**Kick-off memo: 1U short-depth LCD console drawer**

Customers with server rooms and branch offices need a screen, keyboard and pointer in the rack, to work on one computer or a KVM switch. They'll give up only one rack unit for it, and many of their racks are shallow. We plan 3,000 a year.

**Fit**
- 19-inch rack, EIA-310, 1U: 450 mm between posts, hole columns 465.1 mm apart.
- At most 480 mm behind the rack face and, when closed, 50 mm ahead of it.
- Our stocked rear bracket kit helps carry it. Each side needs pairs of M3 threads, one 9 mm above the other, centred 8.9 mm below mid-height, at 107, 247, 324, 359 and 379 mm behind the rack face.
- At most 10 kg with that kit.

**Use**
- Screen of 16 inches or more. Full keyboard with number pad, 19 mm key pitch, readable in a dark room.
- Opens under equipment that stands 30 mm proud of the rack face. The screen stays at any angle and leans back to at least 100 degrees.
- Stays closed against a 100 N pull; one hand opens it, with at most 30 N on the release.
- Open, it bears 100 N of leaning hands, and 50 N pushing back on the screen's top edge at full tilt.
- 10,000 openings.

**Connections**
- C14 inlet, 100 to 240 V, at most 20 W with the USB ports empty; IEC 62368-1.
- Our existing computer cable: one DE-15 plug with video and USB.
- Behind, for a second console: DE-15 video, two USB-A, 3.5 mm audio. In front: one USB-A.
- One technician swaps the unit with a screwdriver while the servers run.

**Cost and shop**
- Factory cost: 260 euros.
- We are a sheet-metal and electronics assembler. We have no welding bay, and our stamping press takes only pieces up to 100 mm long.

# The design

**What the brief comes down to**

Height rules everything: screen, keyboard and structure share one rack unit. The worst loads come with the drawer fully out, when hands lean on its front or push the screen back against its stop. Heights below are from the frame's bottom edge, depths from the rack face.

**Fitting screen and keys into 42.8 mm**

1. *One tray with a folding lid.* Separate drawers for screen and keyboard need two pairs of slides. Stacked, two 20 mm slides take 40 of the 42.8 mm. One tray needs one pair.

2. *An 18.5-inch panel.* The frame is 441.2 mm wide inside and the lid 435.4. A 19.5-inch picture is about 432 mm wide; with the same borders its lid would be 457 mm. The 18.5-inch module is a catalogue item, which helps the cost.

3. *A 14 mm lid.* The module is 10.2 mm thick, two steel skins add 2 and foam squeezed to 0.9 on each face adds 1.8. Shut, the lid lies from 27.6 to 41.6 mm. The key tops are at 21.5, so 6.1 mm stays free. Rubber pads on the deck's rims carry the lid.

4. *Mains and video in a fixed rear box.* Between tray floor and keyboard well there is 6.5 mm; the power supply needs 15. A box behind the tray, from 358 to 430 mm, takes it, and no mains lead has to flex.

**Bringing the lid out from under its neighbour**

5. *Over-travel slides, 368 mm.* At home the hinge line is 321 mm behind the rack face. Slides that travel their own 345 mm would bring it 24 mm out, and the upright lid would hit a 30 mm bezel. With 368 mm it stands 47 mm out, and the lid's back, screw heads included, nearly 40. The slides are bought, rated at 20 kg a pair: about 54 N of drawer plus 100 N of hands makes 154 N, against 196. That rating assumes a spread load, though, and hands lean near the front edge.

6. *Friction hinges, 4 N m each.* The level lid weighs on them with about 5.8 N m (estimate). Two give 8, and still 6.4 if they are 20% weak. A push of 50 N at 361 mm is 18 N m, 9 a hinge. Two spring pins 23.4 mm apart take this into each 2.5 mm steel bracket: 385 N a pin, about 51 MPa in its hole.

7. *Cast steel hinge arms.* They join the hinges' square ends to the lid's corners. One casting, turned over, serves both sides.

**Holding it shut, opening it with one hand**

8. *Two sprung bolts.* A detent that holds 100 N also needs 100 N to open. Instead, a zinc bolt in each front corner of the lid engages a steel strike by 2.9 mm. Its bevel rides over the strike on closing.

9. *Push bar and bell cranks.* The thumb pushes a bar in the handle's front by 5 mm; equal-armed cranks draw both bolts in by 5. The springs reach 7 N each, so the bar needs 14 N plus friction.

10. *Finger pockets beside the bar.* The handle ends 40 mm ahead of the rack face. Over the pocket's ledge about 15 mm is left below the next unit, enough for fingertips.

**Carrying cables through 368 mm**

11. *A two-link arm under the rear box.* The harness should bend no tighter than 20 mm, 11 times its thickest core. A cable chain rolling upright at that radius stands over 40 mm high; 17 mm is free under the box's shelf. Steel links of 248 and 238 mm fold there. Fully out, their pivots are 394 mm apart, so the arm never straightens.

**Steel, plastic and mass**

12. *Folded steel, 1 mm; side members 1.5.* Another 0.5 mm on the lid's back and the tray floor alone adds more than 1 kg and breaks the 10 kg limit. Two raised beads stiffen the tray floor.

13. *A moulded ABS deck, 429 x 368.5 mm.* It combines palm rests, keyboard well, rims and screw bosses. Eighteen posts under the well carry the keys' load to the floor. In steel these would be separate pieces to fix.

14. *Light and earth.* An LED in the left hinge cover, aimed 7 degrees down, lights the keys. Earth leads bond box cover, tray and lid; insulating film lies under the supply.

**How the pieces are made**

- Frame, box, tray, lid skins and hinge covers: turret-punched, folded, powder-coated. They are too large for our press, and punching needs no dies of their own. Clinch nuts, tapped collars and screws replace welding.
- Handle plate, hinge brackets, arm links: laser-cut and folded. The links are tumbled, so that no burr cuts the harness.
- Strikes and cranks: blanked, zinc-plated; both fit our press.
- Deck, handle, release, touchpad frame, lamp housing: bought ABS mouldings; deck and handle have drafted ribs and cored bosses. Buttons: polycarbonate mouldings.
- Hinge arms: investment-cast, drilled, tapped, broached. Bolts: zinc die castings.
- Films: steel-rule dies. Boards: FR4.
- Bought: slides, hinges, panel, scaler, keyboard, touchpad, supply, sockets, fasteners.

**Order of assembly**

1. Press studs, nuts and standoffs into the sheet pieces.
2. Fit inlet, switch and cable arm to the box, then supply and main board; close it.
3. Add the side members with their strikes, then the slides.
4. Build the lid on its back skin: panel, boards, handle, release, bolts, cranks, bezel, handle plate.
5. Screw the right hinge bracket to the tray. Leave the left one loose in its slots, 1 mm each way, and fit the hinge covers.
6. Slide the lid onto the arms, tighten its screws, then the left bracket. This takes up the lid's width tolerance.
7. Fit the loaded deck, join tray and slides, pin the arm and tie the harness.
8. Test earth, insulation, picture, keys and lock.

**Check against the brief**

- Rack fit: met as drawn; 42.8 mm high in a unit of 44.45, 449.2 over the side threads, which leaves only 0.4 mm a side between the posts; holes 465.1 apart. Folding tolerance and powder coat must be held within that 0.4.
- Depth: met; 435.2 of 480 mm behind, over the sockets, and 40 of 50 ahead.
- Bracket kit: met; five pairs of threads a side at the given depths, 9 mm apart and centred at 21.4 − 8.9 = 12.5 mm. The unit must not be fitted without the kit.
- Mass: not shown; 9.07 kg is specified, 0.93 under the limit, but the kit isn't in the model. Unit and kit must be weighed together, and stronger slides and side members must keep within what is left.
- Screen and keyboard: met; 18.5 inches, 105 keys, the letters at 19 mm pitch. Legibility in the dark: to be tested.
- Opening under a 30 mm bezel: met; almost 10 mm to spare with the lid upright.
- Screen stays at any angle: to be tested.
- Tilt of 100 degrees: met only with the rack above free, at 112.5. Missed under flush equipment, about 96, and under bezels 30 mm proud all the way up, about 91.5. Reaching 100 there takes a hinge line 361 × sin 10° + 6.5 + 30 = 99 mm out, 52 more: does the buyer want that travel? It lengthens the hands' lever on the slides from 0.40 to 0.45 m, so they are chosen, and the unit released, only after the answer.
- 100 N pull: to be tested; 55 MPa in a strike if one takes it all.
- Release and one-handed opening: to be tested; 16 to 24 N estimated.
- 100 N of hands: missed on the slides' rating, and still to be tested. The total is below it, but hands at the front edge make 100 × 0.40 = 40 N m about the rack face, with the drawer's own weight still to add, against 196 × 0.19 = 37 for a spread load; about 3 mm of sag estimated at the front.
- 50 N on the screen: not shown; about 150 MPa estimated in the bezel and 180 in the corners of the bolts' windows, in steel that often yields near 200 but may do so at 140. The lid's skins need a grade with a guaranteed yield above these stresses, or stiffening there, and then a test.
- 10,000 openings: to be tested.
- Power: designed for 14 W, to be tested. IEC 62368-1: missed on its 250 N sideways push, and on the slides' 196 N rating under its downward load, at least 330 N on the open drawer besides its weight; the rest to be tested.
- Sockets: met in kind and number; behind, C14, two DE-15, two USB-A and two 3.5 mm audio; in front, one USB-A. The computer cable's pin-out is still to be checked.
- Swap: to be tested with the kit; plugs and rack screws come off, then the unit should draw forward out of its brackets.
- Cost: not costed; quotes for 3,000 a year must be summed against the 260 euros before release. Punched sheet, catalogue slides, hinges and panel, and shared left and right pieces serve it.

Trade-offs I accept: lifting the level lid takes about 41 N at the finger pockets, (8 + 5.8) / 0.335, because the hinges must hold it when weak. Closing needs both slide catches pressed, so two hands.

Not accepted: pulled out, the slim slides and flat sides won't bear a 250 N sideways load, and the drawer could fall on someone. Before release, stronger slides and side members must bear this, the standard's downward load and the hands in a test, at some cost in tray width and mass. The model still has the slim slides, the flat sides and the 368 mm travel.

design.py (build123d, millimetres) builds the pieces and their assembly, and ends with product, the parts list, where each made piece names the folder of its shop programs. Its other words: bodies: what moves as one, the first standing still; joins: how the copies of a body hold; joints: a tree, each at 0 in the pose drawn; after: joints that move first; holds_by: the pair that keeps a setting, or hand, or load; stops: copies that meet at the end of a range; loops: pins that close a linkage; springs: their two ends; cables: drawn only; order: each copy with the way it comes from, and how far; show: about six seconds of the product at work; stands: false if it is held, hung or bolted down; mounted: what a wall, door or bench holds; along: threaded on before the wire is fixed; flexes: a piece that bends as the hinge; in_place: wound, tied or threaded where it sits; limbs: a latch, tab or flap that bends as part of its piece; carries: the load of its use; yearly: how many are made in a year; spec: the ratings, loads, sizes and flows of such a product; tools: tool points with their payload. Part 1 of 3:

FILE: design.py
from math import acos, asin, atan2, cos, degrees, hypot, radians, sin, sqrt

from build123d import *


SIDES = (1, -1)
SHEET, SIDE_T, BEND = 1, 1.5, 1  # steel gauges and inner bend radius
RELIEF, FILM = 2, 0.5
HEAD_D, CLEAR_D, SINK = 5, 3.6, 0.7  # flat-head M3 and 2.9 tapping screws
LOW_HEAD = (6, 0.8)  # of M3 screws in slots and wide holes
PILOT, BOSS = 2.4, 6.5  # 2.9 tapping screws in ABS
SMALL_BOSS, SMALL_CLEAR = (5, 1.8), 2.5  # 2.2 tapping screws
STANDOFF_D, BOARD_T, DRAFT = 4.2, 1.6, 1

# Frame: EIA-310 rack 19, 1U
HEIGHT, DEPTH, EAR_X, RACK_X, RACK_PITCH = 42.8, 430, 240.3, 232.55, 15.875
SIDE_X = 222.1
INNER_X, SIDE_TOP, SIDE_LOW = SIDE_X - SIDE_T, HEIGHT - SHEET, 1
EAR_STEP, LIPS = 32, [(318, 356, 217), (384, 404, 209)]  # lips: from, to, inner edge
STUD_Y, STUD_PITCH = (107, 247, 324, 359, 379), 9
SLIDE_Z, SLIDE_H, SLIDE_W = 12.5, 20, 9.5
SIDE_SCREW_Y = [41.5 + 123.5 * i for i in range(4)]
STRIKE_Y, STRIKE_Z, STRIKE_T, PEG_PITCH = 46, 29.5, 2, 15
LATCH_PLAY, BOLT_WINDOW = 1, (14, 8)  # play between bolt and strike, pushed home
MIDDLE_TRAVEL, TRAY_TRAVEL = 162, 171
STROKE = MIDDLE_TRAVEL + TRAY_TRAVEL
OVERTRAVEL = 35  # further out, so that the lid clears the bezel of the unit above
OUTER_Y, MIDDLE_Y, INNER_Y = (3, 348), (-150, 185), (-322, 13)  # the slide's members
CATCH_Y, CATCH_RISE, CATCH_T = (-172, MIDDLE_Y[0] - 0.3), 2.3, 0.6  # lock-out leaf at the middle member's nose

# Rear box
BOX_Y, RISER_Y, SHELF_Z, SKIRT_X = 358, 404, 18, -130
HOOK_X, HOOK_Z = (-158, 0, 158), 35
COVER_SCREWS = [(82, 423), (-82, 423), (214.5, 394), (-214.5, 394)]
REAR_SCREW_X, REAR_SCREW_Z, EARTH_Z = 210, 20, 8
INLET_X, SWITCH_X, MAINS_Z = 130.5, 98, 27.5
RETAINER_HOLES = [(150, 18), (111, 36)]
USB_X, VGA_X, AUDIO_X = (71, 49), (17.5, -40.5), (-8.5, -66.5)
USB_UP, VGA_UP, AUDIO_UP = 3.8, 6.3, 7  # socket axes over the board
POST_PITCH, USB_LEG, USB_H = 25, 6.6, 7.2
AUDIO_LEG = -0.9  # the sleeve's leg, beside the axis
MAIN_Z, MAIN_X, MAIN_Y = SHELF_Z + 4, (-96, 84), (373, DEPTH - SHEET - 0.5)
MAIN_TOP = MAIN_Z + BOARD_T
MAIN_HOLES = [(x, y) for x in (-74, -10, 78) for y in (378, 398)]
MAIN_PLUG_Y = (404, 385)  # the harness's power and signal plugs
SUPPLY_AT, SUPPLY = (176, 383), (72, 38, 15)
SUPPLY_HOLES = [(SUPPLY_AT[0] + 32 * i, SUPPLY_AT[1] + 14.5 * j) for i in SIDES for j in SIDES]
EARTH_Y, EARTH_X, COVER_BOND_AT = 414, (152, 55, -175), (-190, 385)  # studs for the inlet, the tray and the cover
BUSH_X, BUSH_Z, BUSH = 193, 9.5, (24, 8)  # a slot that passes the harness's plugs
TROUGH_Y, BOX_CLAMP_X = 423.5, (168, 100)  # the harness's way under the mains parts

# Cable arm: rear link, then front link
LINK, LINK_W, LINK_T, LINK_SET = (248, 238), 12, 2, 9  # set: of the strip beside the elbow, for 1.5 between the webs at home
ARM_REAR, ARM_FRONT = (178, 384), (168, 25)  # end pivots
SPACER_T, WAVE_GAP, PIN_D = 1, 0.8, 5
LINK_Z = (12.5, 12.5 - SPACER_T - LINK_T)
PIVOT_GRIP = WAVE_GAP + LINK_T + SPACER_T
WEB_START, WEB_H, TIE_T, TIE_AT = 46, 9, 1, ((80, 210), (95, 195))  # staggered, so that the ties miss each other at home
HARNESS_D, LID_CABLE_D = 6, 4.5  # with their sleeves and earth cores; the thickest core is 1.8

# Tray
PAN_X, PAN_Z, PAN_REAR, RAIL_FRONT = INNER_X - SLIDE_W, 1.5, 15, INNER_Y[0]
FLOOR = PAN_Z + SHEET
RAIL_SCREW_Y = (-311, -187, -26)
BEAD_Y, BEAD, BEAD_H = (-300, -198), (360, 20, 3), 4  # beads under the palm rests and the keyboard
PILLAR_X, POST_X, POST_Y = (80, 155), (25, 85, 145), (-163, -235)  # the deck stands on them
TRAY_BOND_AT, LID_BOND_AT, CLAMP_AT, LID_CLAMP_AT = (150, -15), (100, -42), (183, 1), (128, -36)
DECK_Z, WALL, DECK_REAR = 20.5, 2, -16
UNDER = DECK_Z - WALL
RIM_IN, RIM_OUT, RIM_Z, RIM_FRONT = 205.5, 214.5, 26, -329.5
NOSE = [(201, -300), (201, -349), (170, -365.5), (100, -369)]
NOSE_STEP, NOSE_TIP, NOSE_Z = 107, -370.5, 15.5
DECK_SCREWS = [(s * x, y) for s in SIDES for x, y in [(188, -60), (197, -180), (190, -335), (80, -355), (90, -40)]]
SPRUE_AT, SPRUE_HOLE = (0, -220), 5  # post under the keyboard's well, and the hole in the pan that clears its gate's vestige
KEY, KEY_LEFT, KEY_REAR, KEY_Z, KEY_TOP = 19, -173, -141, 17, 21.5
MODULE_Z = 11  # underside of keyboard and touchpad
WELL = [(-174, -140), (-174, -255), (53, -255), (53, -269), (174, -269), (174, -140)]
KEYBOARD_INNER, KEYBOARD_OUTER = [[(s * x, y) for s in SIDES for y in (-150, -246)] for x in (55, 160)]
KEYBOARD_SCREWS, KEYBOARD_HOLE, KEYBOARD_SLOT = KEYBOARD_INNER + KEYBOARD_OUTER, 2.6, 3.6  # ISO 273 coarse for M2, the outer ones in slots
TAIL_AT = (80, -145)  # slot for the key matrix's tail
WINDOW_Y, WINDOW = -98, (340, 39)
LAMPS, PIPE = [(110 + 14 * i, WINDOW_Y) for i in range(4)], (3, 6.5)  # lock and power lamps with their light pipes
KEY_BOARD_X, KEY_BOARD_Y, KEY_BOARD_Z = (40, 166), (-118, -64), 9.5
KEY_BOARD_HOLES = [(x, y) for x in (45, 161) for y in (-113, -69)]
HARNESS_PLUG_X, LID_PLUG_X, JACK_PLUG_Y = (148.5, 130), (94.5, 109), -91  # power, then signals
PAD_Y, PAD_FRAME, PAD_OPEN_Y, PAD_OPEN, PAD_Z = -308.5, (82, 79), -301.5, (64, 51), 17
PAD_SCREWS = [(s * 50, y) for s in SIDES for y in (-295, -330)]
PAD_X, CLICK_X, CLICK_Y, CLICK_ROOT = 45, 10, -338, 34
FRONT_USB_X, FRONT_USB_Y, RESET_X, FRONT_Z = 118, -366.5, 148, 8.3
FRONT_BOARD_X, FRONT_BOARD_Y = (100, 160), (-362, -328)
FRONT_BOARD_Z = FRONT_Z + USB_UP + BOARD_T
FRONT_HOLES = [(104.5, -348), (138, -348), (155, -333)]
BUMPER_AT = (210, -321)
PANEL_X, PANEL_Y, WINDOW_Z = 180, (-129, -53), DECK_Z - 1.4  # sunk panel round the indicator window
REST_X, REST_Y, REST_R, GRIP_AT, GRIP_PITCH, GRIPS = (47, 181), (-355, -284), 1500, (189, -118), 3, 13
DIMPLE_D, DIMPLE_X, DIMPLE_Z, DIMPLE_PITCH, DIMPLE_RISE = 1.6, 112, 5, 6, 2.7
RESET_Z = FRONT_Z + 3

# Hinges and their covers
AXIS_Y, AXIS_Z, OPEN = -12, 35, 112.5
ARM_IN, ARM_OUT, ARM_END = 198.5, 210, 48.5
BARREL, BARREL_X, SHAFT_D, SQUARE, FLANGE_T = 12, 158, 8, 5.5, 2.5  # the torque hinge
FLANGE_Y, FLANGE_Z, FLANGE_RIM, DOWEL_D = (-9, 10.5), (0, -13), 4, 3  # its flange's four holes, from the axis
HINGE_PINS, HINGE_SCREWS = list(zip(FLANGE_Y, FLANGE_Z)), list(zip(FLANGE_Y, FLANGE_Z[::-1]))  # spring pins take the torque, M4 screws clamp
BRACKET_T, BRACKET_Y = 2.5, (-110, 3)
CHEEK_X = ARM_IN - 0.5 - BRACKET_T
FOOT_SCREWS, ARM_SCREWS = [(203.5, y) for y in (-103, -53, -3)], [(204.5, 27), (204.5, 43)]
FOOT_HOLE, FOOT_FLOAT = 3.4, 1  # the left bracket slides so far each way in its slots, to suit the lid's width
ARM_PLAY, ARM_LEAD, ARM_HOLE = 0.8, 2.5, 3.8  # room between an arm's head and the bezel, its lead-in, and the holes for its screws
LID_SET = ARM_PLAY / 2  # the lid's back lies on the arms, so its middle stands before the axis
SHUT_Z = AXIS_Z - LID_SET
HOOD_X, HOOD_Z, HOOD_Y, HOOD_SLOPE, HOOD_FACE = (104, 214), 42.5, -24.3, 20, 19
HOOD_SCREWS = [(138.5, -8), (205, 7)]
JACK_X, LAMP_X, LAMP_CUP, LAMP_DEPTH, LAMP_WALL = 134, -124, (10.5, 3.9), 2.8, 1.2
LAMP_DIP, LED_Y = 7, -0.6  # the beam falls toward the keys

# Lid: x across, y up the screen from the hinge axis, z from its middle toward the user
LID_X, LID_HALF, LID_TOP, SHOULDER, TONGUE_X, TONGUE_Y, FLANGE_END = 217.7, 7, 319, 19.5, 100, -6, 304
LID_IN, BEZEL_X = LID_HALF - SHEET, LID_X - SHEET - 0.2
SCREEN, SCREEN_Y = (412, 233), 176.5  # window round an active area of 409.8 x 230.4
MODULE = (430.4, 254.6, 10.2)
LID_SCREW_Y = (42, SCREEN_Y - 50, SCREEN_Y + 50)
MODULE_X = BEZEL_X - SHEET - MODULE[0] / 2  # the module is clamped against the right flanges
ARM_SIDE_AT = (LID_SCREW_Y[0], -LID_SET)
CLAMPED = [(1, *ARM_SIDE_AT), *[(1, y, 0) for y in LID_SCREW_Y[1:]], (-1, *ARM_SIDE_AT)]  # side and place of the screws that clamp the flanges
GUIDE_HEAD, GUIDE_HOLE = 2.8, 5.4  # on the module's left the screws seat on its frame, and their heads slide in the flanges
FOAM, FOAM_X = (6, 240, 1.2), 210.5  # strips behind and before its frame, squeezed to 0.9
LID_BUSH, LID_BUSH_D, LID_STUD_AT = (4, -1.5), 6.5, (58, 2)
SCALER_AT, SCALER_Z = (122, 35.5), -3
SCALER_HOLES = [(SCALER_AT[0] + s * 38, SCALER_AT[1]) for s in SIDES]
STRIP, STRIP_Y, BUTTON_Y, BUTTON_X, BUTTON_D, SELECT_X = (133, 20), 24, 23, (-49, -29, -9, 11, 37), 8, 54.5
CONTROL_X, CONTROL_Y, CONTROL_Z = (-66, 70), (10, 48), -2
CONTROL_HOLES = [(-61, 23), (-19, 34), (24, 23), (65, 23)]
CONTROL_TOP, TACT_H, STEM_D, CLICK, CAP_Z = CONTROL_Z + BOARD_T, 7, 3.5, 0.25, 4.3

# Handle and stowed lock
HANDLE = [(LID_X, LID_TOP), (LID_X, 323), (169, 347), (107, 355), (103, 357)]
HANDLE_TIP, HANDLE_Z, HANDLE_WALL = 361, 12, 2.3
HANDLE_SCREWS = [(s * x, y) for s in SIDES for x, y in [(48, 351), (174, 334)]]
WEB_Y = 343  # where the outer boss's web meets the handle's slanted wall
BOLT_Y, BOLT_Z, BOLT_W, BOLT_TAIL, BOLT_TIP, THROW = 310, 0.9, 10, 22, 221.5, 5
HOOK_Y = AXIS_Y + STROKE - BOLT_Y - BOLT_W / 2 - LATCH_PLAY  # what the bolts catch on
BOLT_PORT = (BOLT_W + 1, 7)  # the window for a bolt's head in the lid's side
GUIDE_X, GUIDE_D, BOLT_DRAFT = (70, 195), 6, 2
CRANK_AT, CRANK_ARM, CRANK_T, NOSE_D, PIVOT_D, PLAY = (32, 329), 17, 2, 6, 5.6, 0.3
SPRING_D, SPRING_WIRE, SPRING_L = 6.5, 0.6, 16
SEAT_X, PLUG_Z = BOLT_TAIL - SPRING_L, WALL - LID_IN
PUSH_X, PUSH_Z, PUSH_TAIL, BAR_Y, GUIDE_PLAY = 28, PLUG_Z + 0.1, 311, (338.5, 346.5), 0.1  # the release, with its play a side
POCKET_X, POCKET_Y, ROOF_Y = (58, 97), 324, 339  # finger pockets in the shut handle, open forward and upward from the roof's edge
LEDGE_D, LEDGE_Z = 4, 8  # round top of the ledge in each: 5 over the plate, and 19 or more from the roof's edge


def arm_pose(push):
    """The elbow and the heading of each link from it, with the tray pushed in so far."""
    rear, front = Vector(ARM_REAR), Vector(ARM_FRONT[0], ARM_FRONT[1] + push)
    span = front - rear
    elbow = rear + span.normalized().rotate(Axis.Z, -degrees(acos((LINK[0] ** 2 + span.length**2 - LINK[1] ** 2) / (2 * LINK[0] * span.length)))) * LINK[0]
    return (elbow.X, elbow.Y), [degrees(atan2(end.Y - elbow.Y, end.X - elbow.X)) for end in (rear, front)]


ELBOW, HEADINGS = arm_pose(0)
SHAFTS = Location((0, AXIS_Y, AXIS_Z), (180 - OPEN, 0, 0))
LID = SHAFTS * Pos(0, 0, LID_SET)
HOOD = Location((0, HOOD_Y, HOOD_Z), (90 - HOOD_SLOPE, 0, 0)) * Pos(0, -10, 0)  # middle of a hinge cover's front
LAMP_TILT = Rot(HOOD_SLOPE + LAMP_DIP, 0, 0)
BEAM = HOOD * Pos(LAMP_X, 0, 0) * LAMP_TILT
LINKS = [Pos(*ELBOW, z) * Rot(0, 0, heading - s * degrees(asin(LINK_SET / length))) for z, heading, s, length in zip(LINK_Z, HEADINGS, SIDES, LINK)]
PIVOTS = [(*ARM_REAR, LINK_Z[0]), (*ELBOW, LINK_Z[1]), (*ARM_FRONT, LINK_Z[1])]  # under the link that turns on each
UP, DOWN, REAR, FRONT, ABOUT = Rot(0, 0, 0), Rot(180, 0, 0), Rot(-90, 0, 0), Rot(90, 0, 0), Rot(0, 0, 180)
BOX_STUDS = [Pos(x, EARTH_Y, SIDE_LOW) * turn for x, turn in zip(EARTH_X, (UP, ABOUT, UP))]  # earth studs, with their lugs toward -x
COVER_STUD, LID_STUD = Pos(*COVER_BOND_AT, HEIGHT) * DOWN * ABOUT, Pos(*LID_STUD_AT, -LID_HALF) * ABOUT
TRAY_STUDS = [Pos(*at, PAN_Z) * ABOUT for at in (TRAY_BOND_AT, LID_BOND_AT)]
STUDS = BOX_STUDS + [COVER_STUD] + TRAY_STUDS + [LID * LID_STUD]
CLAMP_FOOT = 8  # cable clamps: each place is that of its stud, and the cable passes at +x
BOX_CLAMPS = [Pos(x, TROUGH_Y - CLAMP_FOOT, SIDE_LOW) * Rot(0, 0, 90) for x in BOX_CLAMP_X]
TRAY_CLAMPS = [Pos(*at, PAN_Z) * turn * Pos(-CLAMP_FOOT, 0, 0) for at, turn in [(CLAMP_AT, UP), (LID_CLAMP_AT, ABOUT)]]
LID_CLAMP = Pos(TONGUE_X - 10, LID_BUSH[0] + CLAMP_FOOT, -LID_HALF) * Rot(0, 0, -90)
CLAMPS = BOX_CLAMPS + TRAY_CLAMPS + [LID * LID_CLAMP]
CUT = Mode.SUBTRACT
LOW = (Align.CENTER, Align.CENTER, Align.MIN)


def outward(s):
    return Rot(0, 90 * s, 0)


def box_nuts():
    """Seats of the clinch nuts, on the inner face of the sheet."""
    return [Pos(x, y, SIDE_TOP - SHEET) * DOWN for x, y in COVER_SCREWS[:2]] + [Pos(s * (INNER_X - SHEET), SIDE_SCREW_Y[3], SLIDE_Z) * outward(-s) for s in SIDES]


def tray_nuts():
    return ([Pos(s * (PAN_X - SHEET), y, SLIDE_Z) * outward(-s) for s in SIDES for y in RAIL_SCREW_Y]
            + [Pos(x, y, HOOD_Z - 2 * SHEET) * DOWN for x, y in mirrored(HOOD_SCREWS[1:])])


def pivot_nuts():
    return [Pos(x, y, z + LINK_T + SPACER_T + t) for (x, y, z), t in zip(PIVOTS, (SHEET, LINK_T, SHEET))]


def mirrored(half):
    return half + [(-x, y) for x, y in reversed(half)]


def block(x, y, z, mode=Mode.ADD):
    """A box between two limits on each axis."""
    with Locations(tuple(sum(limits) / 2 for limits in (x, y, z))):
        Box(*[abs(b - a) for a, b in (x, y, z)], mode=mode)


def rod(places, d, length, mode=Mode.ADD):
    """Round bars or bores, each from its place along that place's z."""
    with Locations(*places):
        Cylinder(d / 2, length, align=LOW, mode=mode)


def fold(axis, points, span, t=SHEET, r=BEND):
    """A folded strip, spanning along axis. One face follows the points; the metal lies to their left."""
    plane = {"x": Plane.YZ, "y": Plane.XZ, "z": Plane.XY}[axis]
    a, b = sorted(-v if axis == "y" else v for v in span)
    points = [Vector(p) for p in points]
    ways = [(q - p).normalized() for p, q in zip(points, points[1:])]
    lefts = [Vector(-way.Y, way.X) for way in ways]
    other = [p + (m + n) * t / (1 + m.dot(n)) for p, m, n in zip(points, lefts[:1] + lefts, lefts + lefts[-1:])]
    with BuildPart() as strip:
        extrude(plane.offset(a) * Face(Wire.make_polygon(points + other[::-1])), amount=b - a, dir=plane.z_dir)
        for p, q, before, after in zip(points[1:], other[1:], ways, ways[1:]):
            for corner, radius in zip((q, p) if before.cross(after).Z > 0 else (p, q), (r, r + t)):
                fillet(strip.edges().filter_by(Axis(plane.origin, plane.z_dir)).sort_by_distance(plane.offset((a + b) / 2).from_local_coords(corner))[0], radius)
    return strip.part


def sinks(places, t=SHEET):
    """Countersunk holes; each place lies on the face that shows, z outward."""
    with Locations(*places):
        CounterSinkHole(CLEAR_D / 2, HEAD_D / 2, t, 90)


def collars(places, t=SHEET):
    """Extruded collars, tapped M3; each place lies on the flat face, z through the sheet."""
    height = t + (1.1 if t == SHEET else 1.3)
    rod(places, 3 + t, height)
    rod(places, 3, height, CUT)


def boss(points, root, tip, d=BOSS, pilot=PILOT):
    """Drafted screw bosses from level root to level tip, cored into the wall."""
    for x, y in points:
        with Locations(Pos(x, y, tip) * (UP if root > tip else DOWN)):
            height = abs(root - tip)
            Cone(d / 2, d / 2 + height * sin(radians(DRAFT)), height, align=LOW)
            if pilot:
                Cone(pilot / 2 + 0.05, pilot / 2 + 0.05 - (height + 0.6) * sin(radians(0.6)), height + 0.6, align=LOW, mode=CUT)


def drafted(plan, root, tip, mode=Mode.ADD, taper=DRAFT):
    """A plan on level root, extruded to level tip and narrowing toward it."""
    prism = Solid.extrude(Pos(0, 0, root) * plan, (0, 0, tip - root))
    walls = prism.faces().filter_by(lambda face: abs(face.normal_at().Z) < 0.1)
    add(prism.draft(walls, Plane((0, 0, root), z_dir=(0, 0, tip - root)), taper), mode=mode)


def rib(x, y, root, tip, mode=Mode.ADD, taper=DRAFT):
    """A drafted rectangular rib or pocket."""
    drafted(Pos(sum(x) / 2, sum(y) / 2) * Face.make_rect(abs(x[1] - x[0]), abs(y[1] - y[0])), root, tip, mode, taper)

# ---------------------------------------------------------------- frame

def make_side_right():
    rear = DEPTH - SHEET
    with BuildPart() as side:
        add(fold("z", [(INNER_X, rear - 3), (INNER_X, 0), (EAR_X, 0)], (0, HEIGHT), SIDE_T))
        fillet(side.edges().filter_by(Axis.Y).group_by(Axis.X)[-1], 2)
        block((INNER_X, SIDE_X), (EAR_STEP, DEPTH), (SIDE_TOP, HEIGHT), CUT)
        block((INNER_X, SIDE_X), (4, DEPTH), (0, SIDE_LOW), CUT)
        with Locations((INNER_X, HOOK_Y + BOLT_WINDOW[0] / 2, SHUT_Z - BOLT_Z)):
            Box(2 * SIDE_T, *BOLT_WINDOW, mode=CUT)
        block((INNER_X, SIDE_X), (rear - 4, DEPTH), (SIDE_LOW, SIDE_TOP))
        fillet(side.edges().filter_by(Axis.X).group_by(Axis.Y)[-1], 2)
        for start, end, edge in LIPS:
            block((INNER_X, SIDE_X), (start - RELIEF, end + RELIEF), (SIDE_TOP - 3, HEIGHT), CUT)
            add(fold("y", [(SIDE_X, 30), (SIDE_X, SIDE_TOP), (edge, SIDE_TOP)], (start, end), SIDE_T))
        block((INNER_X, SIDE_X), (rear - 3, DEPTH), (REAR_SCREW_Z - 7, REAR_SCREW_Z + 7), CUT)
        add(fold("z", [(SIDE_X, rear - 8), (SIDE_X, rear), (REAR_SCREW_X - 5, rear)], (REAR_SCREW_Z - 5, REAR_SCREW_Z + 5), SIDE_T))
        with BuildSketch(Plane.XZ):  # EIA-310 holes for M6
            with Locations((RACK_X, HEIGHT / 2)):
                Circle(4)
                with GridLocations(0, 2 * RACK_PITCH, 1, 2):
                    SlotOverall(9, 7)
        extrude(amount=-SIDE_T, mode=CUT)
        sinks([Pos(SIDE_X, y, z) * outward(1) for y, z in [(y, SLIDE_Z) for y in SIDE_SCREW_Y] + [(STRIKE_Y, STRIKE_Z)]], SIDE_T)
        rod([Pos(INNER_X, y, SLIDE_Z + s * STUD_PITCH / 2) * outward(1) for y in STUD_Y for s in SIDES], STANDOFF_D, SIDE_T, CUT)
        pegs = [(STRIKE_Y + s * PEG_PITCH / 2, STRIKE_Z) for s in SIDES]  # half-shears that locate the strike
        rod([Pos(INNER_X, y, z) * outward(-1) for y, z in pegs], 3, 0.8)
        rod([Pos(SIDE_X, y, z) * outward(-1) for y, z in pegs], 3, 0.8, CUT)
        collars([Pos(*COVER_SCREWS[2], SIDE_TOP) * DOWN, Pos(REAR_SCREW_X, rear, REAR_SCREW_Z) * FRONT], SIDE_T)
    return side.part


def make_side_left():
    return mirror(make_side_right(), Plane.YZ)

def make_strike():
    low, top, end = STRIKE_Z - 6.2, SIDE_TOP - 3, STRIKE_Y + 14
    notch = SHUT_Z - BOLT_Z - 4.6
    with BuildPart() as strike:
        with BuildSketch() as plate:
            Polygon((0, low), (end, low), (end, STRIKE_Z + 6.2), (26, STRIKE_Z + 6.2), (20, notch), (HOOK_Y, notch), (HOOK_Y, top), (0, top), align=None)
            fillet(plate.vertices(), 1.5)
            with Locations((STRIKE_Y, STRIKE_Z)):
                Circle(1.5, mode=CUT)
                with GridLocations(PEG_PITCH, 0, 2, 1):
                    Circle(1.6, mode=CUT)
        extrude(amount=STRIKE_T)
    return strike.part


def dee(width, height):
    """Outline of a D-sub shell."""
    with BuildSketch() as shape:
        Trapezoid(width, height, 80, rotation=180)
        fillet(shape.vertices(), 2)
    return shape.sketch


def make_box_pan():
    rear, top, low = DEPTH, SIDE_TOP, SIDE_LOW
    wall = Plane((0, rear, 0), x_dir=(1, 0, 0), z_dir=(0, -1, 0))
    half, lip = INNER_X - BEND - SHEET, BOX_Y + SHEET + BEND
    with BuildPart() as pan:
        add(fold("x", [(lip, HOOK_Z - BEND), (lip, SHELF_Z), (RISER_Y, SHELF_Z), (RISER_Y, low), (rear, low), (rear, top)], (-half, half)))
        add(fold("x", [(lip, HOOK_Z - BEND), (lip, SHELF_Z), (RISER_Y, SHELF_Z), (RISER_Y, low + 5)], (0.4 - INNER_X, INNER_X - 0.4)))
        block((-INNER_X, INNER_X), (rear - SHEET, rear), (low + 4, top))
        for x in HOOK_X:
            add(fold("x", [(lip - 4.5, HOOK_Z), (lip, HOOK_Z), (lip, HOOK_Z - 5)], (x - 5, x + 5)))
        for x, y in COVER_SCREWS[:2]:
            block((x - 5 - RELIEF, x + 5 + RELIEF), (rear - SHEET, rear), (top - 2.5, top), CUT)
            add(fold("x", [(rear, top - 5), (rear, top), (y - 5, top)], (x - 5, x + 5)))
        add(fold("y", [(-INNER_X, 18), (-INNER_X, low), (INNER_X, low), (INNER_X, 18)], (RISER_Y + 3, rear - 6)))
        with BuildSketch(wall):
            with Locations((INLET_X, MAINS_Z)):
                Rectangle(27.5, 20)  # IEC 60320 C14, snap-in
            with Locations((SWITCH_X, MAINS_Z)):
                Rectangle(12.9, 19.2)
            with Locations([(x, MAIN_TOP + USB_H / 2) for x in USB_X]):
                Rectangle(15.4, USB_H + 1)
            with Locations([(x, MAIN_TOP + VGA_UP) for x in VGA_X]):
                add(dee(20.5, 11.2))  # DE-15 behind the panel: the plug's shell passes
                with GridLocations(POST_PITCH, 0, 2, 1):
                    Circle(1.55)
            with Locations([(x, MAIN_TOP + AUDIO_UP) for x in AUDIO_X]):
                Circle(3.5)
            with Locations(RETAINER_HOLES):
                Circle(1.6)
            with Locations((REAR_SCREW_X, EARTH_Z)):
                Circle(STANDOFF_D / 2)
        extrude(amount=SHEET, mode=CUT)
        drop = SHELF_Z - LINK_Z[0] - LINK_T - SPACER_T  # emboss for the cable arm's pivot
        with Locations((*ARM_REAR, SHELF_Z - drop)):
            Cone(6, 6 + drop, drop, align=LOW)
        with Locations((*ARM_REAR, SHELF_Z - drop + SHEET)):
            Cone(6, 6 + drop, drop, align=LOW, mode=CUT)
        rod([(x, y, SHELF_Z) for x, y in MAIN_HOLES + SUPPLY_HOLES] + [pivot_nuts()[0] * DOWN], STANDOFF_D, SHEET, CUT)
        with BuildSketch(Plane.XZ.offset(-RISER_Y)), Locations((BUSH_X, BUSH_Z)):
            SlotOverall(*BUSH)
        extrude(amount=-SHEET, mode=CUT)
        rod(BOX_STUDS, 4, SHEET, CUT)
        rod(BOX_CLAMPS, 3, SHEET, CUT)
        sinks([Pos(s * REAR_SCREW_X, rear, REAR_SCREW_Z) * REAR for s in SIDES])
        rod([seat * DOWN for seat in box_nuts()], STANDOFF_D, SHEET, CUT)
    return pan.part


def make_box_cover():
    with BuildPart() as cover:
        add(fold("x", [(DEPTH, HEIGHT), (BOX_Y, HEIGHT), (BOX_Y, SIDE_LOW)], (-INNER_X + 0.5, INNER_X - 0.5)))
        block((-SIDE_X, SIDE_X), (BOX_Y + 4, DEPTH), (SIDE_TOP, HEIGHT))
        block((SKIRT_X, SIDE_X), (BOX_Y, BOX_Y + SHEET), (0, SHELF_Z), CUT)
        for x in HOOK_X:
            block((x - 5.5, x + 5.5), (BOX_Y, BOX_Y + SHEET), (HOOK_Z, HOOK_Z + 2), CUT)
        sinks([Pos(x, y, HEIGHT) for x, y in COVER_SCREWS])
        rod([COVER_STUD], 4, SHEET, CUT)
    return cover.part


def make_insulator():
    with BuildPart() as film:
        with BuildSketch():
            with Locations(SUPPLY_AT):
                RectangleRounded(SUPPLY[0] + 4, SUPPLY[1] + 3, 2)
            with Locations(SUPPLY_HOLES):
                Circle(2.3, mode=CUT)
        extrude(amount=FILM)
    return film.part


def make_link(length, elbow_hole):
    """From the elbow along x; the web shields the harness, and stiffens the link right up to its end pivot."""
    half, reach = LINK_W / 2, sqrt(length**2 - LINK_SET**2)
    inside, outside, end = LINK_SET - half, LINK_SET + half, reach + 8
    web = inside - BEND - LINK_T
    with BuildPart() as link:
        with BuildSketch() as strip:
            Polygon((-half, -half), (half, -half), (WEB_START - 9, inside), (end, inside), (end, outside), (WEB_START - 9, outside), (half, half), (-half, half), align=None)
            fillet(strip.vertices(), 3)
            Circle(elbow_hole / 2, mode=CUT)
            with Locations((reach, LINK_SET)):
                Circle(PIN_D / 2 + 0.1, mode=CUT)
        extrude(amount=LINK_T)
        add(fold("x", [(LINK_SET - 3, LINK_T), (web, LINK_T), (web, LINK_T - WEB_H)], (WEB_START, reach + 3), LINK_T))
    return link.part


def make_link_rear():
    return make_link(LINK[0], STANDOFF_D)


def make_link_front():
    return mirror(make_link(LINK[1], PIN_D + 0.2), Plane.XZ)


def make_tie():
    web, edge, low = LINK_SET - LINK_W / 2 - BEND - LINK_T, LINK_SET + LINK_W / 2, LINK_T - WEB_H
    with BuildPart() as tie:
        with BuildSketch(Plane.YZ) as loop:
            Polygon((web, low), (web + LINK_T, low), (LINK_SET - 1, -HARNESS_D), (edge, 0), (edge, LINK_T), (web, LINK_T), align=None)
            inside = loop.face()
            offset(amount=TIE_T)
            add(inside, mode=CUT)
        extrude(amount=1.25, both=True)
        block((-2, 2), (edge + 0.3, edge + 3), (-2, LINK_T + TIE_T))
    return tie.part


def make_clamp(d):
    """A P-clip that squeezes a cable of that diameter."""
    with BuildPart() as clamp:
        block((-4, CLAMP_FOOT), (-4, 4), (0, 2))
        loop = [Pos(CLAMP_FOOT, -4, d / 2 + 1) * REAR]
        rod(loop, d + 2, 8)
        rod(loop, d - 0.4, 8, CUT)
        Hole(1.6)
    return clamp.part


def channel(y):
    """A C-shaped member of the ball slide: web on z = 0, flanges toward +z."""
    with BuildPart() as rail:
        block((-SLIDE_H / 2, SLIDE_H / 2), y, (0, 4.5))
        fillet(rail.edges().filter_by(Axis.Y).group_by(Axis.Z)[0], 1.5)
        block((1 - SLIDE_H / 2, SLIDE_H / 2 - 1), y, (1, 4.5), CUT)
    return rail.part


def make_slide_outer():
    with BuildPart() as rail:
        add(channel(OUTER_Y))
        collars([Pos(0, y, 0) for y in SIDE_SCREW_Y[:3]])
        block((-6, 6), (OUTER_Y[1] - 1, OUTER_Y[1]), (1, 4.5))  # stop tabs
        block((-6, 6), (OUTER_Y[0], OUTER_Y[0] + 3), (1, 2.4))
    return rail.part


def make_slide_inner():
    with BuildPart() as rail:
        add(channel(INNER_Y))
        sinks([Pos(0, y, 1) for y in RAIL_SCREW_Y])
        rod([(0, RAIL_SCREW_Y[0] + 15, 0)], 4, 1, CUT)
        block((-6, 6), (INNER_Y[0], INNER_Y[0] + 1), (1, 4.5))  # stop tabs
        block((-6, 6), (INNER_Y[1] - 3, INNER_Y[1]), (1, 2))
    return rail.part


def make_slide_catch():
    """A spring leaf on the inner member; its tip stands before the middle member's nose until a thumb presses it flat."""
    (root, tip), back = CATCH_Y, 1 + CATCH_T
    with BuildPart() as catch:
        with BuildSketch(Plane.YZ):
            Polygon((root - 0.5, 1), (root, 1), (tip, 1 + CATCH_RISE), (tip, back + CATCH_RISE), (root, back), (root - 0.5, back), align=None)
        extrude(amount=3.7, both=True)
    return catch.part


def make_slide_middle():
    front, rear = MIDDLE_Y
    with BuildPart() as rail:
        block((-6.3, 6.3), MIDDLE_Y, (2.8, 7.2))
        for z in (3.5, 6):  # ball cages
            block((-8.7, 8.7), (front + 25, rear - 25), (z - 0.3, z + 0.3))
        with Locations((0, (front + rear) / 2, 3.5)), GridLocations(14.4, 11, 2, 25):
            Cylinder(1.4, 1.2)
        for s in SIDES:  # stop lugs
            block((s * 4, s * 6), (INNER_Y[1] - 9, INNER_Y[1] - 3), (7.2, 8.2))
            block((s * 3, s * 6), (OUTER_Y[0] + OVERTRAVEL + 3, OUTER_Y[0] + OVERTRAVEL + 9), (1.2, 2.8))
        rod([(0, RAIL_SCREW_Y[2], 0)], 7, 9, CUT)
        rod([(0, front + 27, 0)], 4, 9, CUT)
    return rail.part


# ---------------------------------------------------------------- tray

def make_tray_pan():
    wall_top, tab_z, tab_x = RIM_Z - WALL - 0.5, LINK_Z[0], (ARM_FRONT[0] - 28, ARM_FRONT[0] + 6)
    flat = PAN_X - BEND - SHEET
    with BuildPart() as pan:
        add(fold("y", [(-PAN_X, wall_top), (-PAN_X, PAN_Z), (PAN_X, PAN_Z), (PAN_X, wall_top)], (RAIL_FRONT, PAN_REAR - 3)))
        with BuildSketch(Plane.XY.offset(PAN_Z)):
            Polygon(*mirrored([(x - 1, y + 1) for x, y in NOSE])[::-1], align=None)
        extrude(amount=SHEET, dir=(0, 0, 1))
        add(fold("x", [(0, PAN_Z), (PAN_REAR, PAN_Z), (PAN_REAR, tab_z - 3)], (RELIEF - flat, tab_x[1])))  # the harness enters beside it
        add(fold("x", [(PAN_REAR, 6), (PAN_REAR, tab_z), (ARM_FRONT[1] + 6, tab_z)], tab_x))
        post = fold("y", [(PAN_X, 10), (PAN_X, HOOD_Z - SHEET), (HOOD_SCREWS[1][0] - 5, HOOD_Z - SHEET)], (0, PAN_REAR - 3))
        add([post, post.mirror(Plane.YZ)])
        block((-PAN_X, PAN_X), (3, PAN_REAR - 6), (25, 36), CUT)
        for level, mode in [(FLOOR, Mode.ADD), (PAN_Z, CUT)]:
            with BuildSketch(Plane.XY.offset(level)), Locations([(0, y) for y in BEAD_Y]):
                RectangleRounded(BEAD[0] + 2 * BEAD_H, BEAD[1] + 2 * BEAD_H, BEAD[2] + BEAD_H)
            extrude(amount=BEAD_H, taper=45, mode=mode)
        rod([seat * DOWN for seat in tray_nuts() + pivot_nuts()[2:]], STANDOFF_D, SHEET, CUT)
        rod(TRAY_STUDS, 4, SHEET, CUT)
        rod(TRAY_CLAMPS, 3, SHEET, CUT)
        rod([(*SPRUE_AT, PAN_Z)], SPRUE_HOLE, SHEET, CUT)
        sinks([Pos(x, y, PAN_Z) * DOWN for x, y in DECK_SCREWS + mirrored(HOOD_SCREWS[:1])])
        with BuildSketch(Plane.XY.offset(PAN_Z)):
            with Locations(FOOT_SCREWS):
                Circle(FOOT_HOLE / 2)
            with Locations([(-x, y) for x, y in FOOT_SCREWS]):
                SlotCenterToCenter(2 * FOOT_FLOAT, FOOT_HOLE)
        extrude(amount=SHEET, mode=CUT)
    return pan.part


def nose_outlines(inset=0):
    """The plan of the nose: its corner blocks, and the middle that stands a little proud."""
    middle = [(NOSE_STEP, NOSE[0][1]), (NOSE_STEP, NOSE_TIP)]
    plans = [Face(Wire.make_polygon(mirrored(half)[::-1])) for half in (NOSE, middle)]
    return [Face(plan.outer_wire().offset_2d(-inset, Kind.INTERSECTION)) if inset else plan for plan in plans]


def nose_y(x):
    """The front of a corner block."""
    (x0, y0), (x1, y1) = NOSE[1:3] if abs(x) > NOSE[2][0] else NOSE[2:4]
    return y0 + (y1 - y0) * (abs(x) - x0) / (x1 - x0)


def make_nose_hollow():
    with BuildPart() as hollow:
        for plan in nose_outlines(WALL):
            drafted(plan, FLOOR, NOSE_Z - 0.7)
        for top in hollow.faces().group_by(Axis.Z)[-1]:
            drafted(Pos(0, 0, 0.7 - NOSE_Z) * top, NOSE_Z - 0.7, UNDER, taper=38)
    return hollow.part


def well_plan(grown=0):
    """The plan of the keyboard's well."""
    outline = Wire.make_polygon(WELL)
    return Face(outline.offset_2d(grown, Kind.INTERSECTION) if grown else outline)

def make_deck():
    notch_x, notch_y, rim_rear, well_low = 120, -27, -2, MODULE_Z - WALL
    with BuildPart() as deck:
        for plan in nose_outlines():
            drafted(plan, NOSE_Z, DECK_Z, taper=38)
            drafted(plan, NOSE_Z, FLOOR)
        add(make_nose_hollow(), mode=CUT)
        rib((-RIM_OUT, RIM_OUT), (RIM_FRONT + WALL - 0.3, 0), FLOOR, RIM_Z, CUT, 0.6)
        block((-RIM_IN, RIM_IN), (RIM_FRONT, notch_y), (UNDER, DECK_Z))
        block((-notch_x, notch_x), (notch_y, DECK_REAR), (UNDER, DECK_Z))
        rib((-notch_x, notch_x), (DECK_REAR - 1.8, DECK_REAR), UNDER, FLOOR, taper=0.6)
        for s in SIDES:  # rims, and the blocks that cover the slides' ends
            with BuildSketch(Plane.XZ.offset(-rim_rear)):
                Polygon(*[(s * x, z) for x, z in [(RIM_IN - 0.2, UNDER), (RIM_IN, RIM_Z), (RIM_OUT, RIM_Z), (RIM_OUT, RIM_Z - WALL),
                                                  (RIM_IN + WALL, RIM_Z - WALL), (RIM_IN + WALL - 0.2, UNDER)]][::-s], align=None)
            extrude(amount=rim_rear - RIM_FRONT, dir=(0, -1, 0))
            rib((s * RIM_IN, s * RIM_OUT), (RIM_FRONT, RIM_FRONT + WALL), RIM_Z - WALL, FLOOR, taper=0.6)
            rib((s * (NOSE[0][0] - 1.5), s * (RIM_IN + 1)), (RIM_FRONT, RIM_FRONT + WALL), UNDER, FLOOR, taper=0.6)
            rib((s * (RIM_OUT - WALL), s * RIM_OUT), (RIM_FRONT, RAIL_FRONT - 0.5), RIM_Z - WALL, FLOOR, taper=0.6)
        drafted(well_plan(3), UNDER, KEY_Z)
        drafted(well_plan(WALL), KEY_Z, well_low)
        drafted(well_plan(5), DECK_Z, UNDER, CUT, degrees(atan2(5, WALL)))
        drafted(well_plan(), UNDER, MODULE_Z, CUT)
        with BuildSketch(Plane.XY.offset(well_low)):  # the well's floor carries the keyboard
            with Locations(KEYBOARD_INNER):
                Circle(KEYBOARD_HOLE / 2)
            with Locations(KEYBOARD_OUTER):
                SlotOverall(KEYBOARD_SLOT, KEYBOARD_HOLE)
            with Locations(TAIL_AT):
                SlotOverall(34, 4)
        extrude(amount=WALL, mode=CUT)
        block((WALL - PANEL_X, PANEL_X - WALL), (PANEL_Y[0] + WALL, PANEL_Y[1] - WALL), (UNDER - 1, UNDER))
        rib((-PANEL_X, PANEL_X), PANEL_Y, DECK_Z, DECK_Z - 0.8, CUT, 75)
        rib((-WINDOW[0] / 2 - 0.3, WINDOW[0] / 2 + 0.3), (WINDOW_Y - WINDOW[1] / 2 - 0.3, WINDOW_Y + WINDOW[1] / 2 + 0.3), DECK_Z, WINDOW_Z, CUT)
        with BuildSketch(Plane.XY.offset(DECK_Z)) as rests:  # palm rests, the line that joins their fronts, and grip ribs
            with BuildLine():
                corner = (REST_X[1], REST_Y[0] + REST_R - sqrt(REST_R**2 - REST_X[1] ** 2))
                RadiusArc((0, REST_Y[0]), corner, -REST_R)
                Polyline(corner, (REST_X[1], REST_Y[1]), (REST_X[0], REST_Y[1]), (REST_X[0], REST_Y[0] + 1.7), (0, REST_Y[0] + 1), (0, REST_Y[0]))
            make_face()
            fillet(rests.vertices().group_by(Axis.X)[-1].sort_by(Axis.Y)[0], 12)
            with Locations(GRIP_AT), GridLocations(0, GRIP_PITCH, 1, GRIPS):
                Rectangle(10, 1.5)
            mirror(about=Plane.YZ)
        extrude(amount=-0.4, mode=CUT)
        with BuildSketch(Plane.XY.offset(DECK_Z)):
            with Locations((0, PAD_Y)):
                RectangleRounded(PAD_FRAME[0] + 0.6, PAD_FRAME[1] + 0.6, 8.3)
            with Locations(LAMPS):
                Circle(PIPE[0] / 2)
        extrude(amount=-3, mode=CUT)
        boss(DECK_SCREWS, UNDER, FLOOR)
        boss([SPRUE_AT], well_low, FLOOR, 3.5, 0)
        boss(mirrored([(x, y) for x in POST_X for y in POST_Y]), well_low, FLOOR, 3.5, 0)
        boss(mirrored([(x, BEAD_Y[1]) for x in POST_X]), well_low, FLOOR + BEAD_H, 3.5, 0)
        boss(mirrored([(x, BEAD_Y[0]) for x in PILLAR_X]), UNDER, FLOOR + BEAD_H, *SMALL_BOSS)
        boss(PAD_SCREWS, UNDER, MODULE_Z + 1, *SMALL_BOSS)
        boss(KEY_BOARD_HOLES, UNDER - 1, KEY_BOARD_Z + BOARD_T, *SMALL_BOSS)
        boss(FRONT_HOLES, UNDER, FRONT_BOARD_Z, *SMALL_BOSS)
        block((FRONT_USB_X - 8, FRONT_USB_X + 8), (NOSE_TIP, -365), (FRONT_Z - 4, FRONT_Z + 4), CUT)
        rod([Pos(RESET_X, nose_y(RESET_X) - 1, RESET_Z) * REAR], 3, 3.8, CUT)
        dimples = [(s * (DIMPLE_X + DIMPLE_PITCH * (i + row % 2 / 2)), DIMPLE_Z + DIMPLE_RISE * row) for s in SIDES for row in range(4) for i in range(15)]
        rod([Pos(x, nose_y(x) + 0.8, z) * FRONT for x, z in dimples
             if abs(x) < NOSE[1][0] - 3 and not 0 < x < FRONT_USB_X + 10 and hypot(x - RESET_X, z - RESET_Z) > 3.5], DIMPLE_D, 2, CUT)
    return deck.part

def key_layout():
    """Left, rear, width and depth of the 105 keys."""
    rows = [[15 / 17] * 17, [1] * 15, [1.5] + [1] * 12, [1.75] + [1] * 12, [1.25] + [1] * 12 + [1.75], [1] * 5 + [3] + [1] * 4]
    keys, rear = [], KEY_REAR
    for i, row in enumerate(rows):
        left, deep = KEY_LEFT, KEY if i else 16
        for width in row:
            keys.append((left, rear, width * KEY, deep))
            left += width * KEY
        rear -= deep
    keys.append((KEY_LEFT + 13.75 * KEY, KEY_REAR - 16 - KEY, 1.25 * KEY, 2 * KEY))
    keys += [(KEY_LEFT + (12 + i) * KEY, KEY_REAR - 92 - 17 * j, KEY, 17) for j in (0, 1) for i in range(2 + j)]
    pad = [(i, j, 1) for j in range(5) for i in range(3)] + [(0, 5, 1), (1, 5, 2)]
    return keys + [(KEY_LEFT + 15 * KEY + 1 + 20 * i, KEY_REAR - 21 * j, 20 * wide, 21) for i, j, wide in pad]


def make_keyboard():
    with BuildPart() as keyboard:
        extrude(Pos(0, 0, MODULE_Z) * well_plan(-0.5), amount=KEY_Z - MODULE_Z, dir=(0, 0, 1))
        rod([(x, y, MODULE_Z) for x, y in KEYBOARD_SCREWS], 2, 4, CUT)
        with BuildSketch(Plane.XY.offset(KEY_Z)):
            for left, rear, wide, deep in key_layout():
                with Locations((left + wide / 2, rear - deep / 2)):
                    Rectangle(wide - 0.8, deep - 0.8)
        extrude(amount=KEY_TOP - KEY_Z, taper=24)
    return keyboard.part


def make_pad_frame():
    """The touchpad's surround; its front is split into two springy buttons."""
    top, front = DECK_Z + 0.5, PAD_Y - PAD_FRAME[1] / 2
    edge = PAD_OPEN_Y - PAD_OPEN[1] / 2
    with BuildPart() as frame:
        with BuildSketch(Plane.XY.offset(UNDER)):
            with Locations((0, PAD_Y)):
                RectangleRounded(*PAD_FRAME, 8)
        extrude(amount=top - UNDER)
        for s in SIDES:  # flanges under the deck
            block((s * (PAD_FRAME[0] / 2 - 1.5), s * PAD_X), (edge + 2, edge + 42), (PAD_Z, UNDER))
        block((-PAD_OPEN[0] / 2 - 0.5, PAD_OPEN[0] / 2 + 0.5), (edge, edge + PAD_OPEN[1] + 0.5), (PAD_Z, UNDER))
        with BuildSketch(Plane.XY.offset(top)):
            with Locations((0, PAD_OPEN_Y)):
                RectangleRounded(*PAD_OPEN, 4)
        extrude(amount=PAD_Z - top, taper=20, mode=CUT)
        block((-CLICK_ROOT, CLICK_ROOT), (front, edge + 2), (PAD_Z, top - 1.5), CUT)
        block((-0.5, 0.5), (front, edge + 2), (PAD_Z, top), CUT)
        rod([(s * CLICK_X, CLICK_Y, PAD_Z + 0.5) for s in SIDES], 2.5, 2.5)
    return frame.part


def make_touchpad():
    with BuildPart() as pad:
        block((-PAD_X, PAD_X), (PAD_Y - 37, PAD_Y + 29), (MODULE_Z, PAD_Z))
        block((-35, 35), (PAD_Y + 29, PAD_Y + 36), (MODULE_Z, PAD_Z))
        with BuildSketch(Plane.XY.offset(MODULE_Z)), Locations(PAD_SCREWS):
            SlotOverall(14, 8)
            Circle(SMALL_CLEAR / 2, mode=CUT)
        extrude(amount=1)
    return pad.part


def make_window():
    with BuildPart() as window:
        with BuildSketch():
            RectangleRounded(*WINDOW, 1)
        extrude(amount=FILM)
    return window.part


def make_pipe():
    with BuildPart() as pipe:
        rod([DOWN], PIPE[0] + 0.08, PIPE[1])
    return pipe.part


def make_bumper():
    with BuildPart() as bumper:
        with BuildSketch():
            SlotOverall(12, 6, rotation=90)
        extrude(amount=SHUT_Z - LID_HALF - RIM_Z, taper=15)
    return bumper.part


def stop_lug(start, sweep, bore):
    """A sector at the hinge's inner end, by its angles from y toward z."""
    section = Plane((0, 0, 0), x_dir=(1, 0, 0), z_dir=(0, 0, 1)).rotated((start, 0, 0))
    revolve(section * Pos(BARREL_X - 2, (bore + BARREL) / 4) * Face.make_rect(4, (BARREL - bore) / 2), Axis.X, sweep)


def make_hinge_barrel():
    """The fixed part of the right torque hinge, about its axis."""
    with BuildPart() as barrel:
        rod([Pos(BARREL_X, 0, 0) * outward(1)], BARREL, CHEEK_X - BARREL_X)
        with BuildSketch(Plane.YZ.offset(CHEEK_X)):
            with Locations((sum(FLANGE_Y) / 2, sum(FLANGE_Z) / 2)):
                RectangleRounded(*[abs(b - a) + 2 * FLANGE_RIM for a, b in (FLANGE_Y, FLANGE_Z)], FLANGE_RIM)
            with Locations(HINGE_PINS):
                Circle(DOWEL_D / 2, mode=CUT)
            with Locations(HINGE_SCREWS):
                Circle(2.25, mode=CUT)
        extrude(amount=-FLANGE_T)
        rod([Pos(BARREL_X, 0, 0) * outward(1)], SHAFT_D + 0.1, CHEEK_X - BARREL_X, CUT)
        stop_lug(-OPEN, 120, SHAFT_D + 0.1)
    return barrel.part


def make_hinge_shaft():
    with BuildPart() as shaft:
        rod([Pos(BARREL_X - 4, 0, 0) * outward(1)], SHAFT_D, ARM_IN - BARREL_X + 4)
        stop_lug(-60, 120, SHAFT_D - 1)
        with BuildSketch(Plane.YZ.offset(ARM_IN)):
            Rectangle(SQUARE + 0.03, SQUARE + 0.03)
        extrude(amount=ARM_OUT - ARM_IN - 0.5)
    return shaft.part


def make_bracket_right():
    """Its long foot takes the lid's moment into the tray, close to the wall."""
    top, low, nose = HOOD_Z - 1.5, UNDER - 0.5, AXIS_Y + FLANGE_Y[0] - FLANGE_RIM
    with BuildPart() as bracket:
        add(fold("y", [(CHEEK_X, top), (CHEEK_X, FLOOR), (PAN_X - 3, FLOOR)], BRACKET_Y, BRACKET_T, 2))
        with BuildSketch(Plane.YZ.offset(CHEEK_X)) as waste:
            Polygon((BRACKET_Y[0], low), (nose, low), (nose, AXIS_Z + 1), (nose + 3, top), (BRACKET_Y[0], top), align=None)
            fillet(waste.vertices().group_by(Axis.Y)[0].sort_by(Axis.X)[-1], 1.5)
            with Locations((AXIS_Y, AXIS_Z)):
                Circle(SHAFT_D / 2 + 0.15)
                with Locations(HINGE_PINS):
                    Circle(DOWEL_D / 2)
                with Locations(HINGE_SCREWS):
                    Circle(2)
        extrude(amount=BRACKET_T, mode=CUT)
        rod([(x, y, FLOOR) for x, y in FOOT_SCREWS], 3, BRACKET_T, CUT)
    return bracket.part


def make_bracket_left():
    return mirror(make_bracket_right(), Plane.YZ)


def make_arm_casting():
    """The hinge arm before it is drilled; turned over, it serves the left side."""
    half, wall, head_end = LID_IN - LID_SET, BEZEL_X - SHEET - ARM_PLAY, ARM_END - ARM_LEAD
    with BuildPart() as arm:
        with BuildSketch(Plane.YZ.offset(ARM_IN)), Locations((15, 0)):
            SlotCenterToCenter(30, 2 * half)
        extrude(amount=ARM_OUT - ARM_IN)
        fillet(arm.faces().sort_by(Axis.X)[-1].edges(), 2)
        with BuildSketch(Plane.XZ.offset(-head_end)), Locations(((ARM_IN + wall) / 2, 0)):  # its head lies in the lid's corner
            Rectangle(wall - ARM_IN, 2 * half)
        extrude(amount=head_end - SHOULDER - 1.5)
        extrude(arm.faces().sort_by(Axis.Y)[-1], amount=ARM_LEAD, taper=22)
        with Locations(Pos(wall, LID_SCREW_Y[0], 0) * outward(1)):  # seat that the side screw draws onto the coated flange
            Cone(3.8, 2.6, ARM_PLAY - 0.1, align=LOW)
    return arm.part


def make_arm():
    side = [Pos(BEZEL_X - SHEET - 0.1, LID_SCREW_Y[0], 0) * outward(-1)]
    with BuildPart() as arm:
        add(make_arm_casting())
        block((ARM_IN, ARM_OUT), *[(-SQUARE / 2, SQUARE / 2)] * 2, CUT)
        rod([(x, y, -LID_IN) for x, y in ARM_SCREWS], 3, 2 * LID_IN, CUT)
        rod(side, 3, 4.5, CUT)
        rod(side, 2.5, 6, CUT)
    return arm.part


def make_hood(s):
    """A hinge cover, before the opening in its front."""
    foot = (HOOD_Y - HOOD_FACE * sin(radians(HOOD_SLOPE)), HOOD_Z - HOOD_FACE * cos(radians(HOOD_SLOPE)))
    with BuildPart() as hood:
        add(fold("x", [(PAN_REAR, HOOD_Z), (HOOD_Y, HOOD_Z), foot], (s * HOOD_X[0], s * (ARM_IN - 1))))
        block((s * HOOD_X[0], s * HOOD_X[1]), (1, PAN_REAR), (HOOD_Z - SHEET, HOOD_Z))
        sinks([Pos(s * x, y, HOOD_Z) for x, y in HOOD_SCREWS])
    return hood.part


def make_hood_right():
    with BuildPart() as hood:
        add(make_hood(1))
        rod([HOOD * Pos(JACK_X, 0, -SHEET)], 6.5, SHEET, CUT)
    return hood.part


def make_hood_left():
    with BuildPart() as hood:
        add(make_hood(-1))
        add(fold("y", [(2 - HOOD_X[0], RIM_Z), (2 - HOOD_X[0], HOOD_Z), (-HOOD_X[0] - 5, HOOD_Z)], (HOOD_Y + 2.5, AXIS_Y)))
        with Locations(HOOD * Pos(LAMP_X, 0, 0)):
            Box(2 * LAMP_CUP[0] + 0.2, 10, 3, mode=CUT)
    return hood.part


def make_lamp_housing():
    """Along the beam; its frame lies aslant on the hinge cover."""
    wide, high = LAMP_CUP
    face, roof = LAMP_TILT.inverse(), LED_Y + 2.1
    with BuildPart() as lamp:
        rib((-wide - 2, wide + 2), (-high - 2, high + 2.5), -4, 5)
        with Locations(face):
            Box(40, 40, LAMP_WALL, align=LOW, mode=Mode.INTERSECT)
        with BuildSketch(Plane.YZ):
            Polygon((-high, 2.3), (-high + 0.1, -LAMP_DEPTH), (high, -LAMP_DEPTH), (high, -1.5), (high + 2, -2.2), (high + 2, -1.6), (roof + 0.9, 3.1), (roof, 3.1), (roof, 0), align=None)
        extrude(amount=wide, both=True)
        rib((LAMP_WALL - wide, wide - LAMP_WALL), (LAMP_WALL - high, roof + 0.05), 4, LAMP_WALL - LAMP_DEPTH, CUT)
        rod([(0, LED_Y, -LAMP_DEPTH)], 3.05, LAMP_WALL, CUT)
    return lamp.part


# ---------------------------------------------------------------- lid

def make_lid_back():
    """Its side flanges run on round the bolts, and carry the handle."""
    with BuildPart() as back:
        add(fold("y", [(-LID_X, LID_IN), (-LID_X, -LID_HALF), (LID_X, -LID_HALF), (LID_X, LID_IN)], (SHOULDER, LID_TOP)))
        with BuildSketch(Plane.YZ), Locations((BOLT_Y, BOLT_Z)):
            RectangleRounded(*BOLT_PORT, 1)
        extrude(amount=LID_X, both=True, mode=CUT)
        block((-TONGUE_X, TONGUE_X), (TONGUE_Y, SHOULDER), (-LID_HALF, -LID_IN))
        for s in SIDES:
            block((s * TONGUE_X, s * (ARM_IN - 1)), (SHOULDER, SHOULDER + 2.5), (-LID_HALF, 0), CUT)
            add(fold("x", [(SHOULDER, LID_IN), (SHOULDER, -LID_HALF), (SHOULDER + 5, -LID_HALF)], (s * (TONGUE_X + RELIEF), s * (ARM_IN - 1 - RELIEF))))
        rod([(x, y, -LID_HALF) for x, y in mirrored(ARM_SCREWS)], ARM_HOLE, SHEET, CUT)
        sinks([Pos(s * LID_X, y, z) * outward(s) for s, y, z in CLAMPED])
        rod([Pos(-LID_X, y, 0) * outward(1) for y in LID_SCREW_Y[1:]], GUIDE_HOLE, SHEET, CUT)
        sinks([Pos(x, y, -LID_HALF) * DOWN for x, y in mirrored([(x, BOLT_Y) for x in GUIDE_X])])
        rod([(x, y, -LID_HALF) for x, y in CONTROL_HOLES + SCALER_HOLES], STANDOFF_D, SHEET, CUT)
        rod([LID_STUD], 4, SHEET, CUT)
        rod([LID_CLAMP], 3, SHEET, CUT)
    return back.part


def strip_holes():
    with BuildSketch() as holes:
        with Locations([(x, BUTTON_Y) for x in BUTTON_X]):
            Circle(BUTTON_D / 2 + 0.3)
        with Locations((SELECT_X, BUTTON_Y)):
            Rectangle(5, 3)
    return holes.sketch
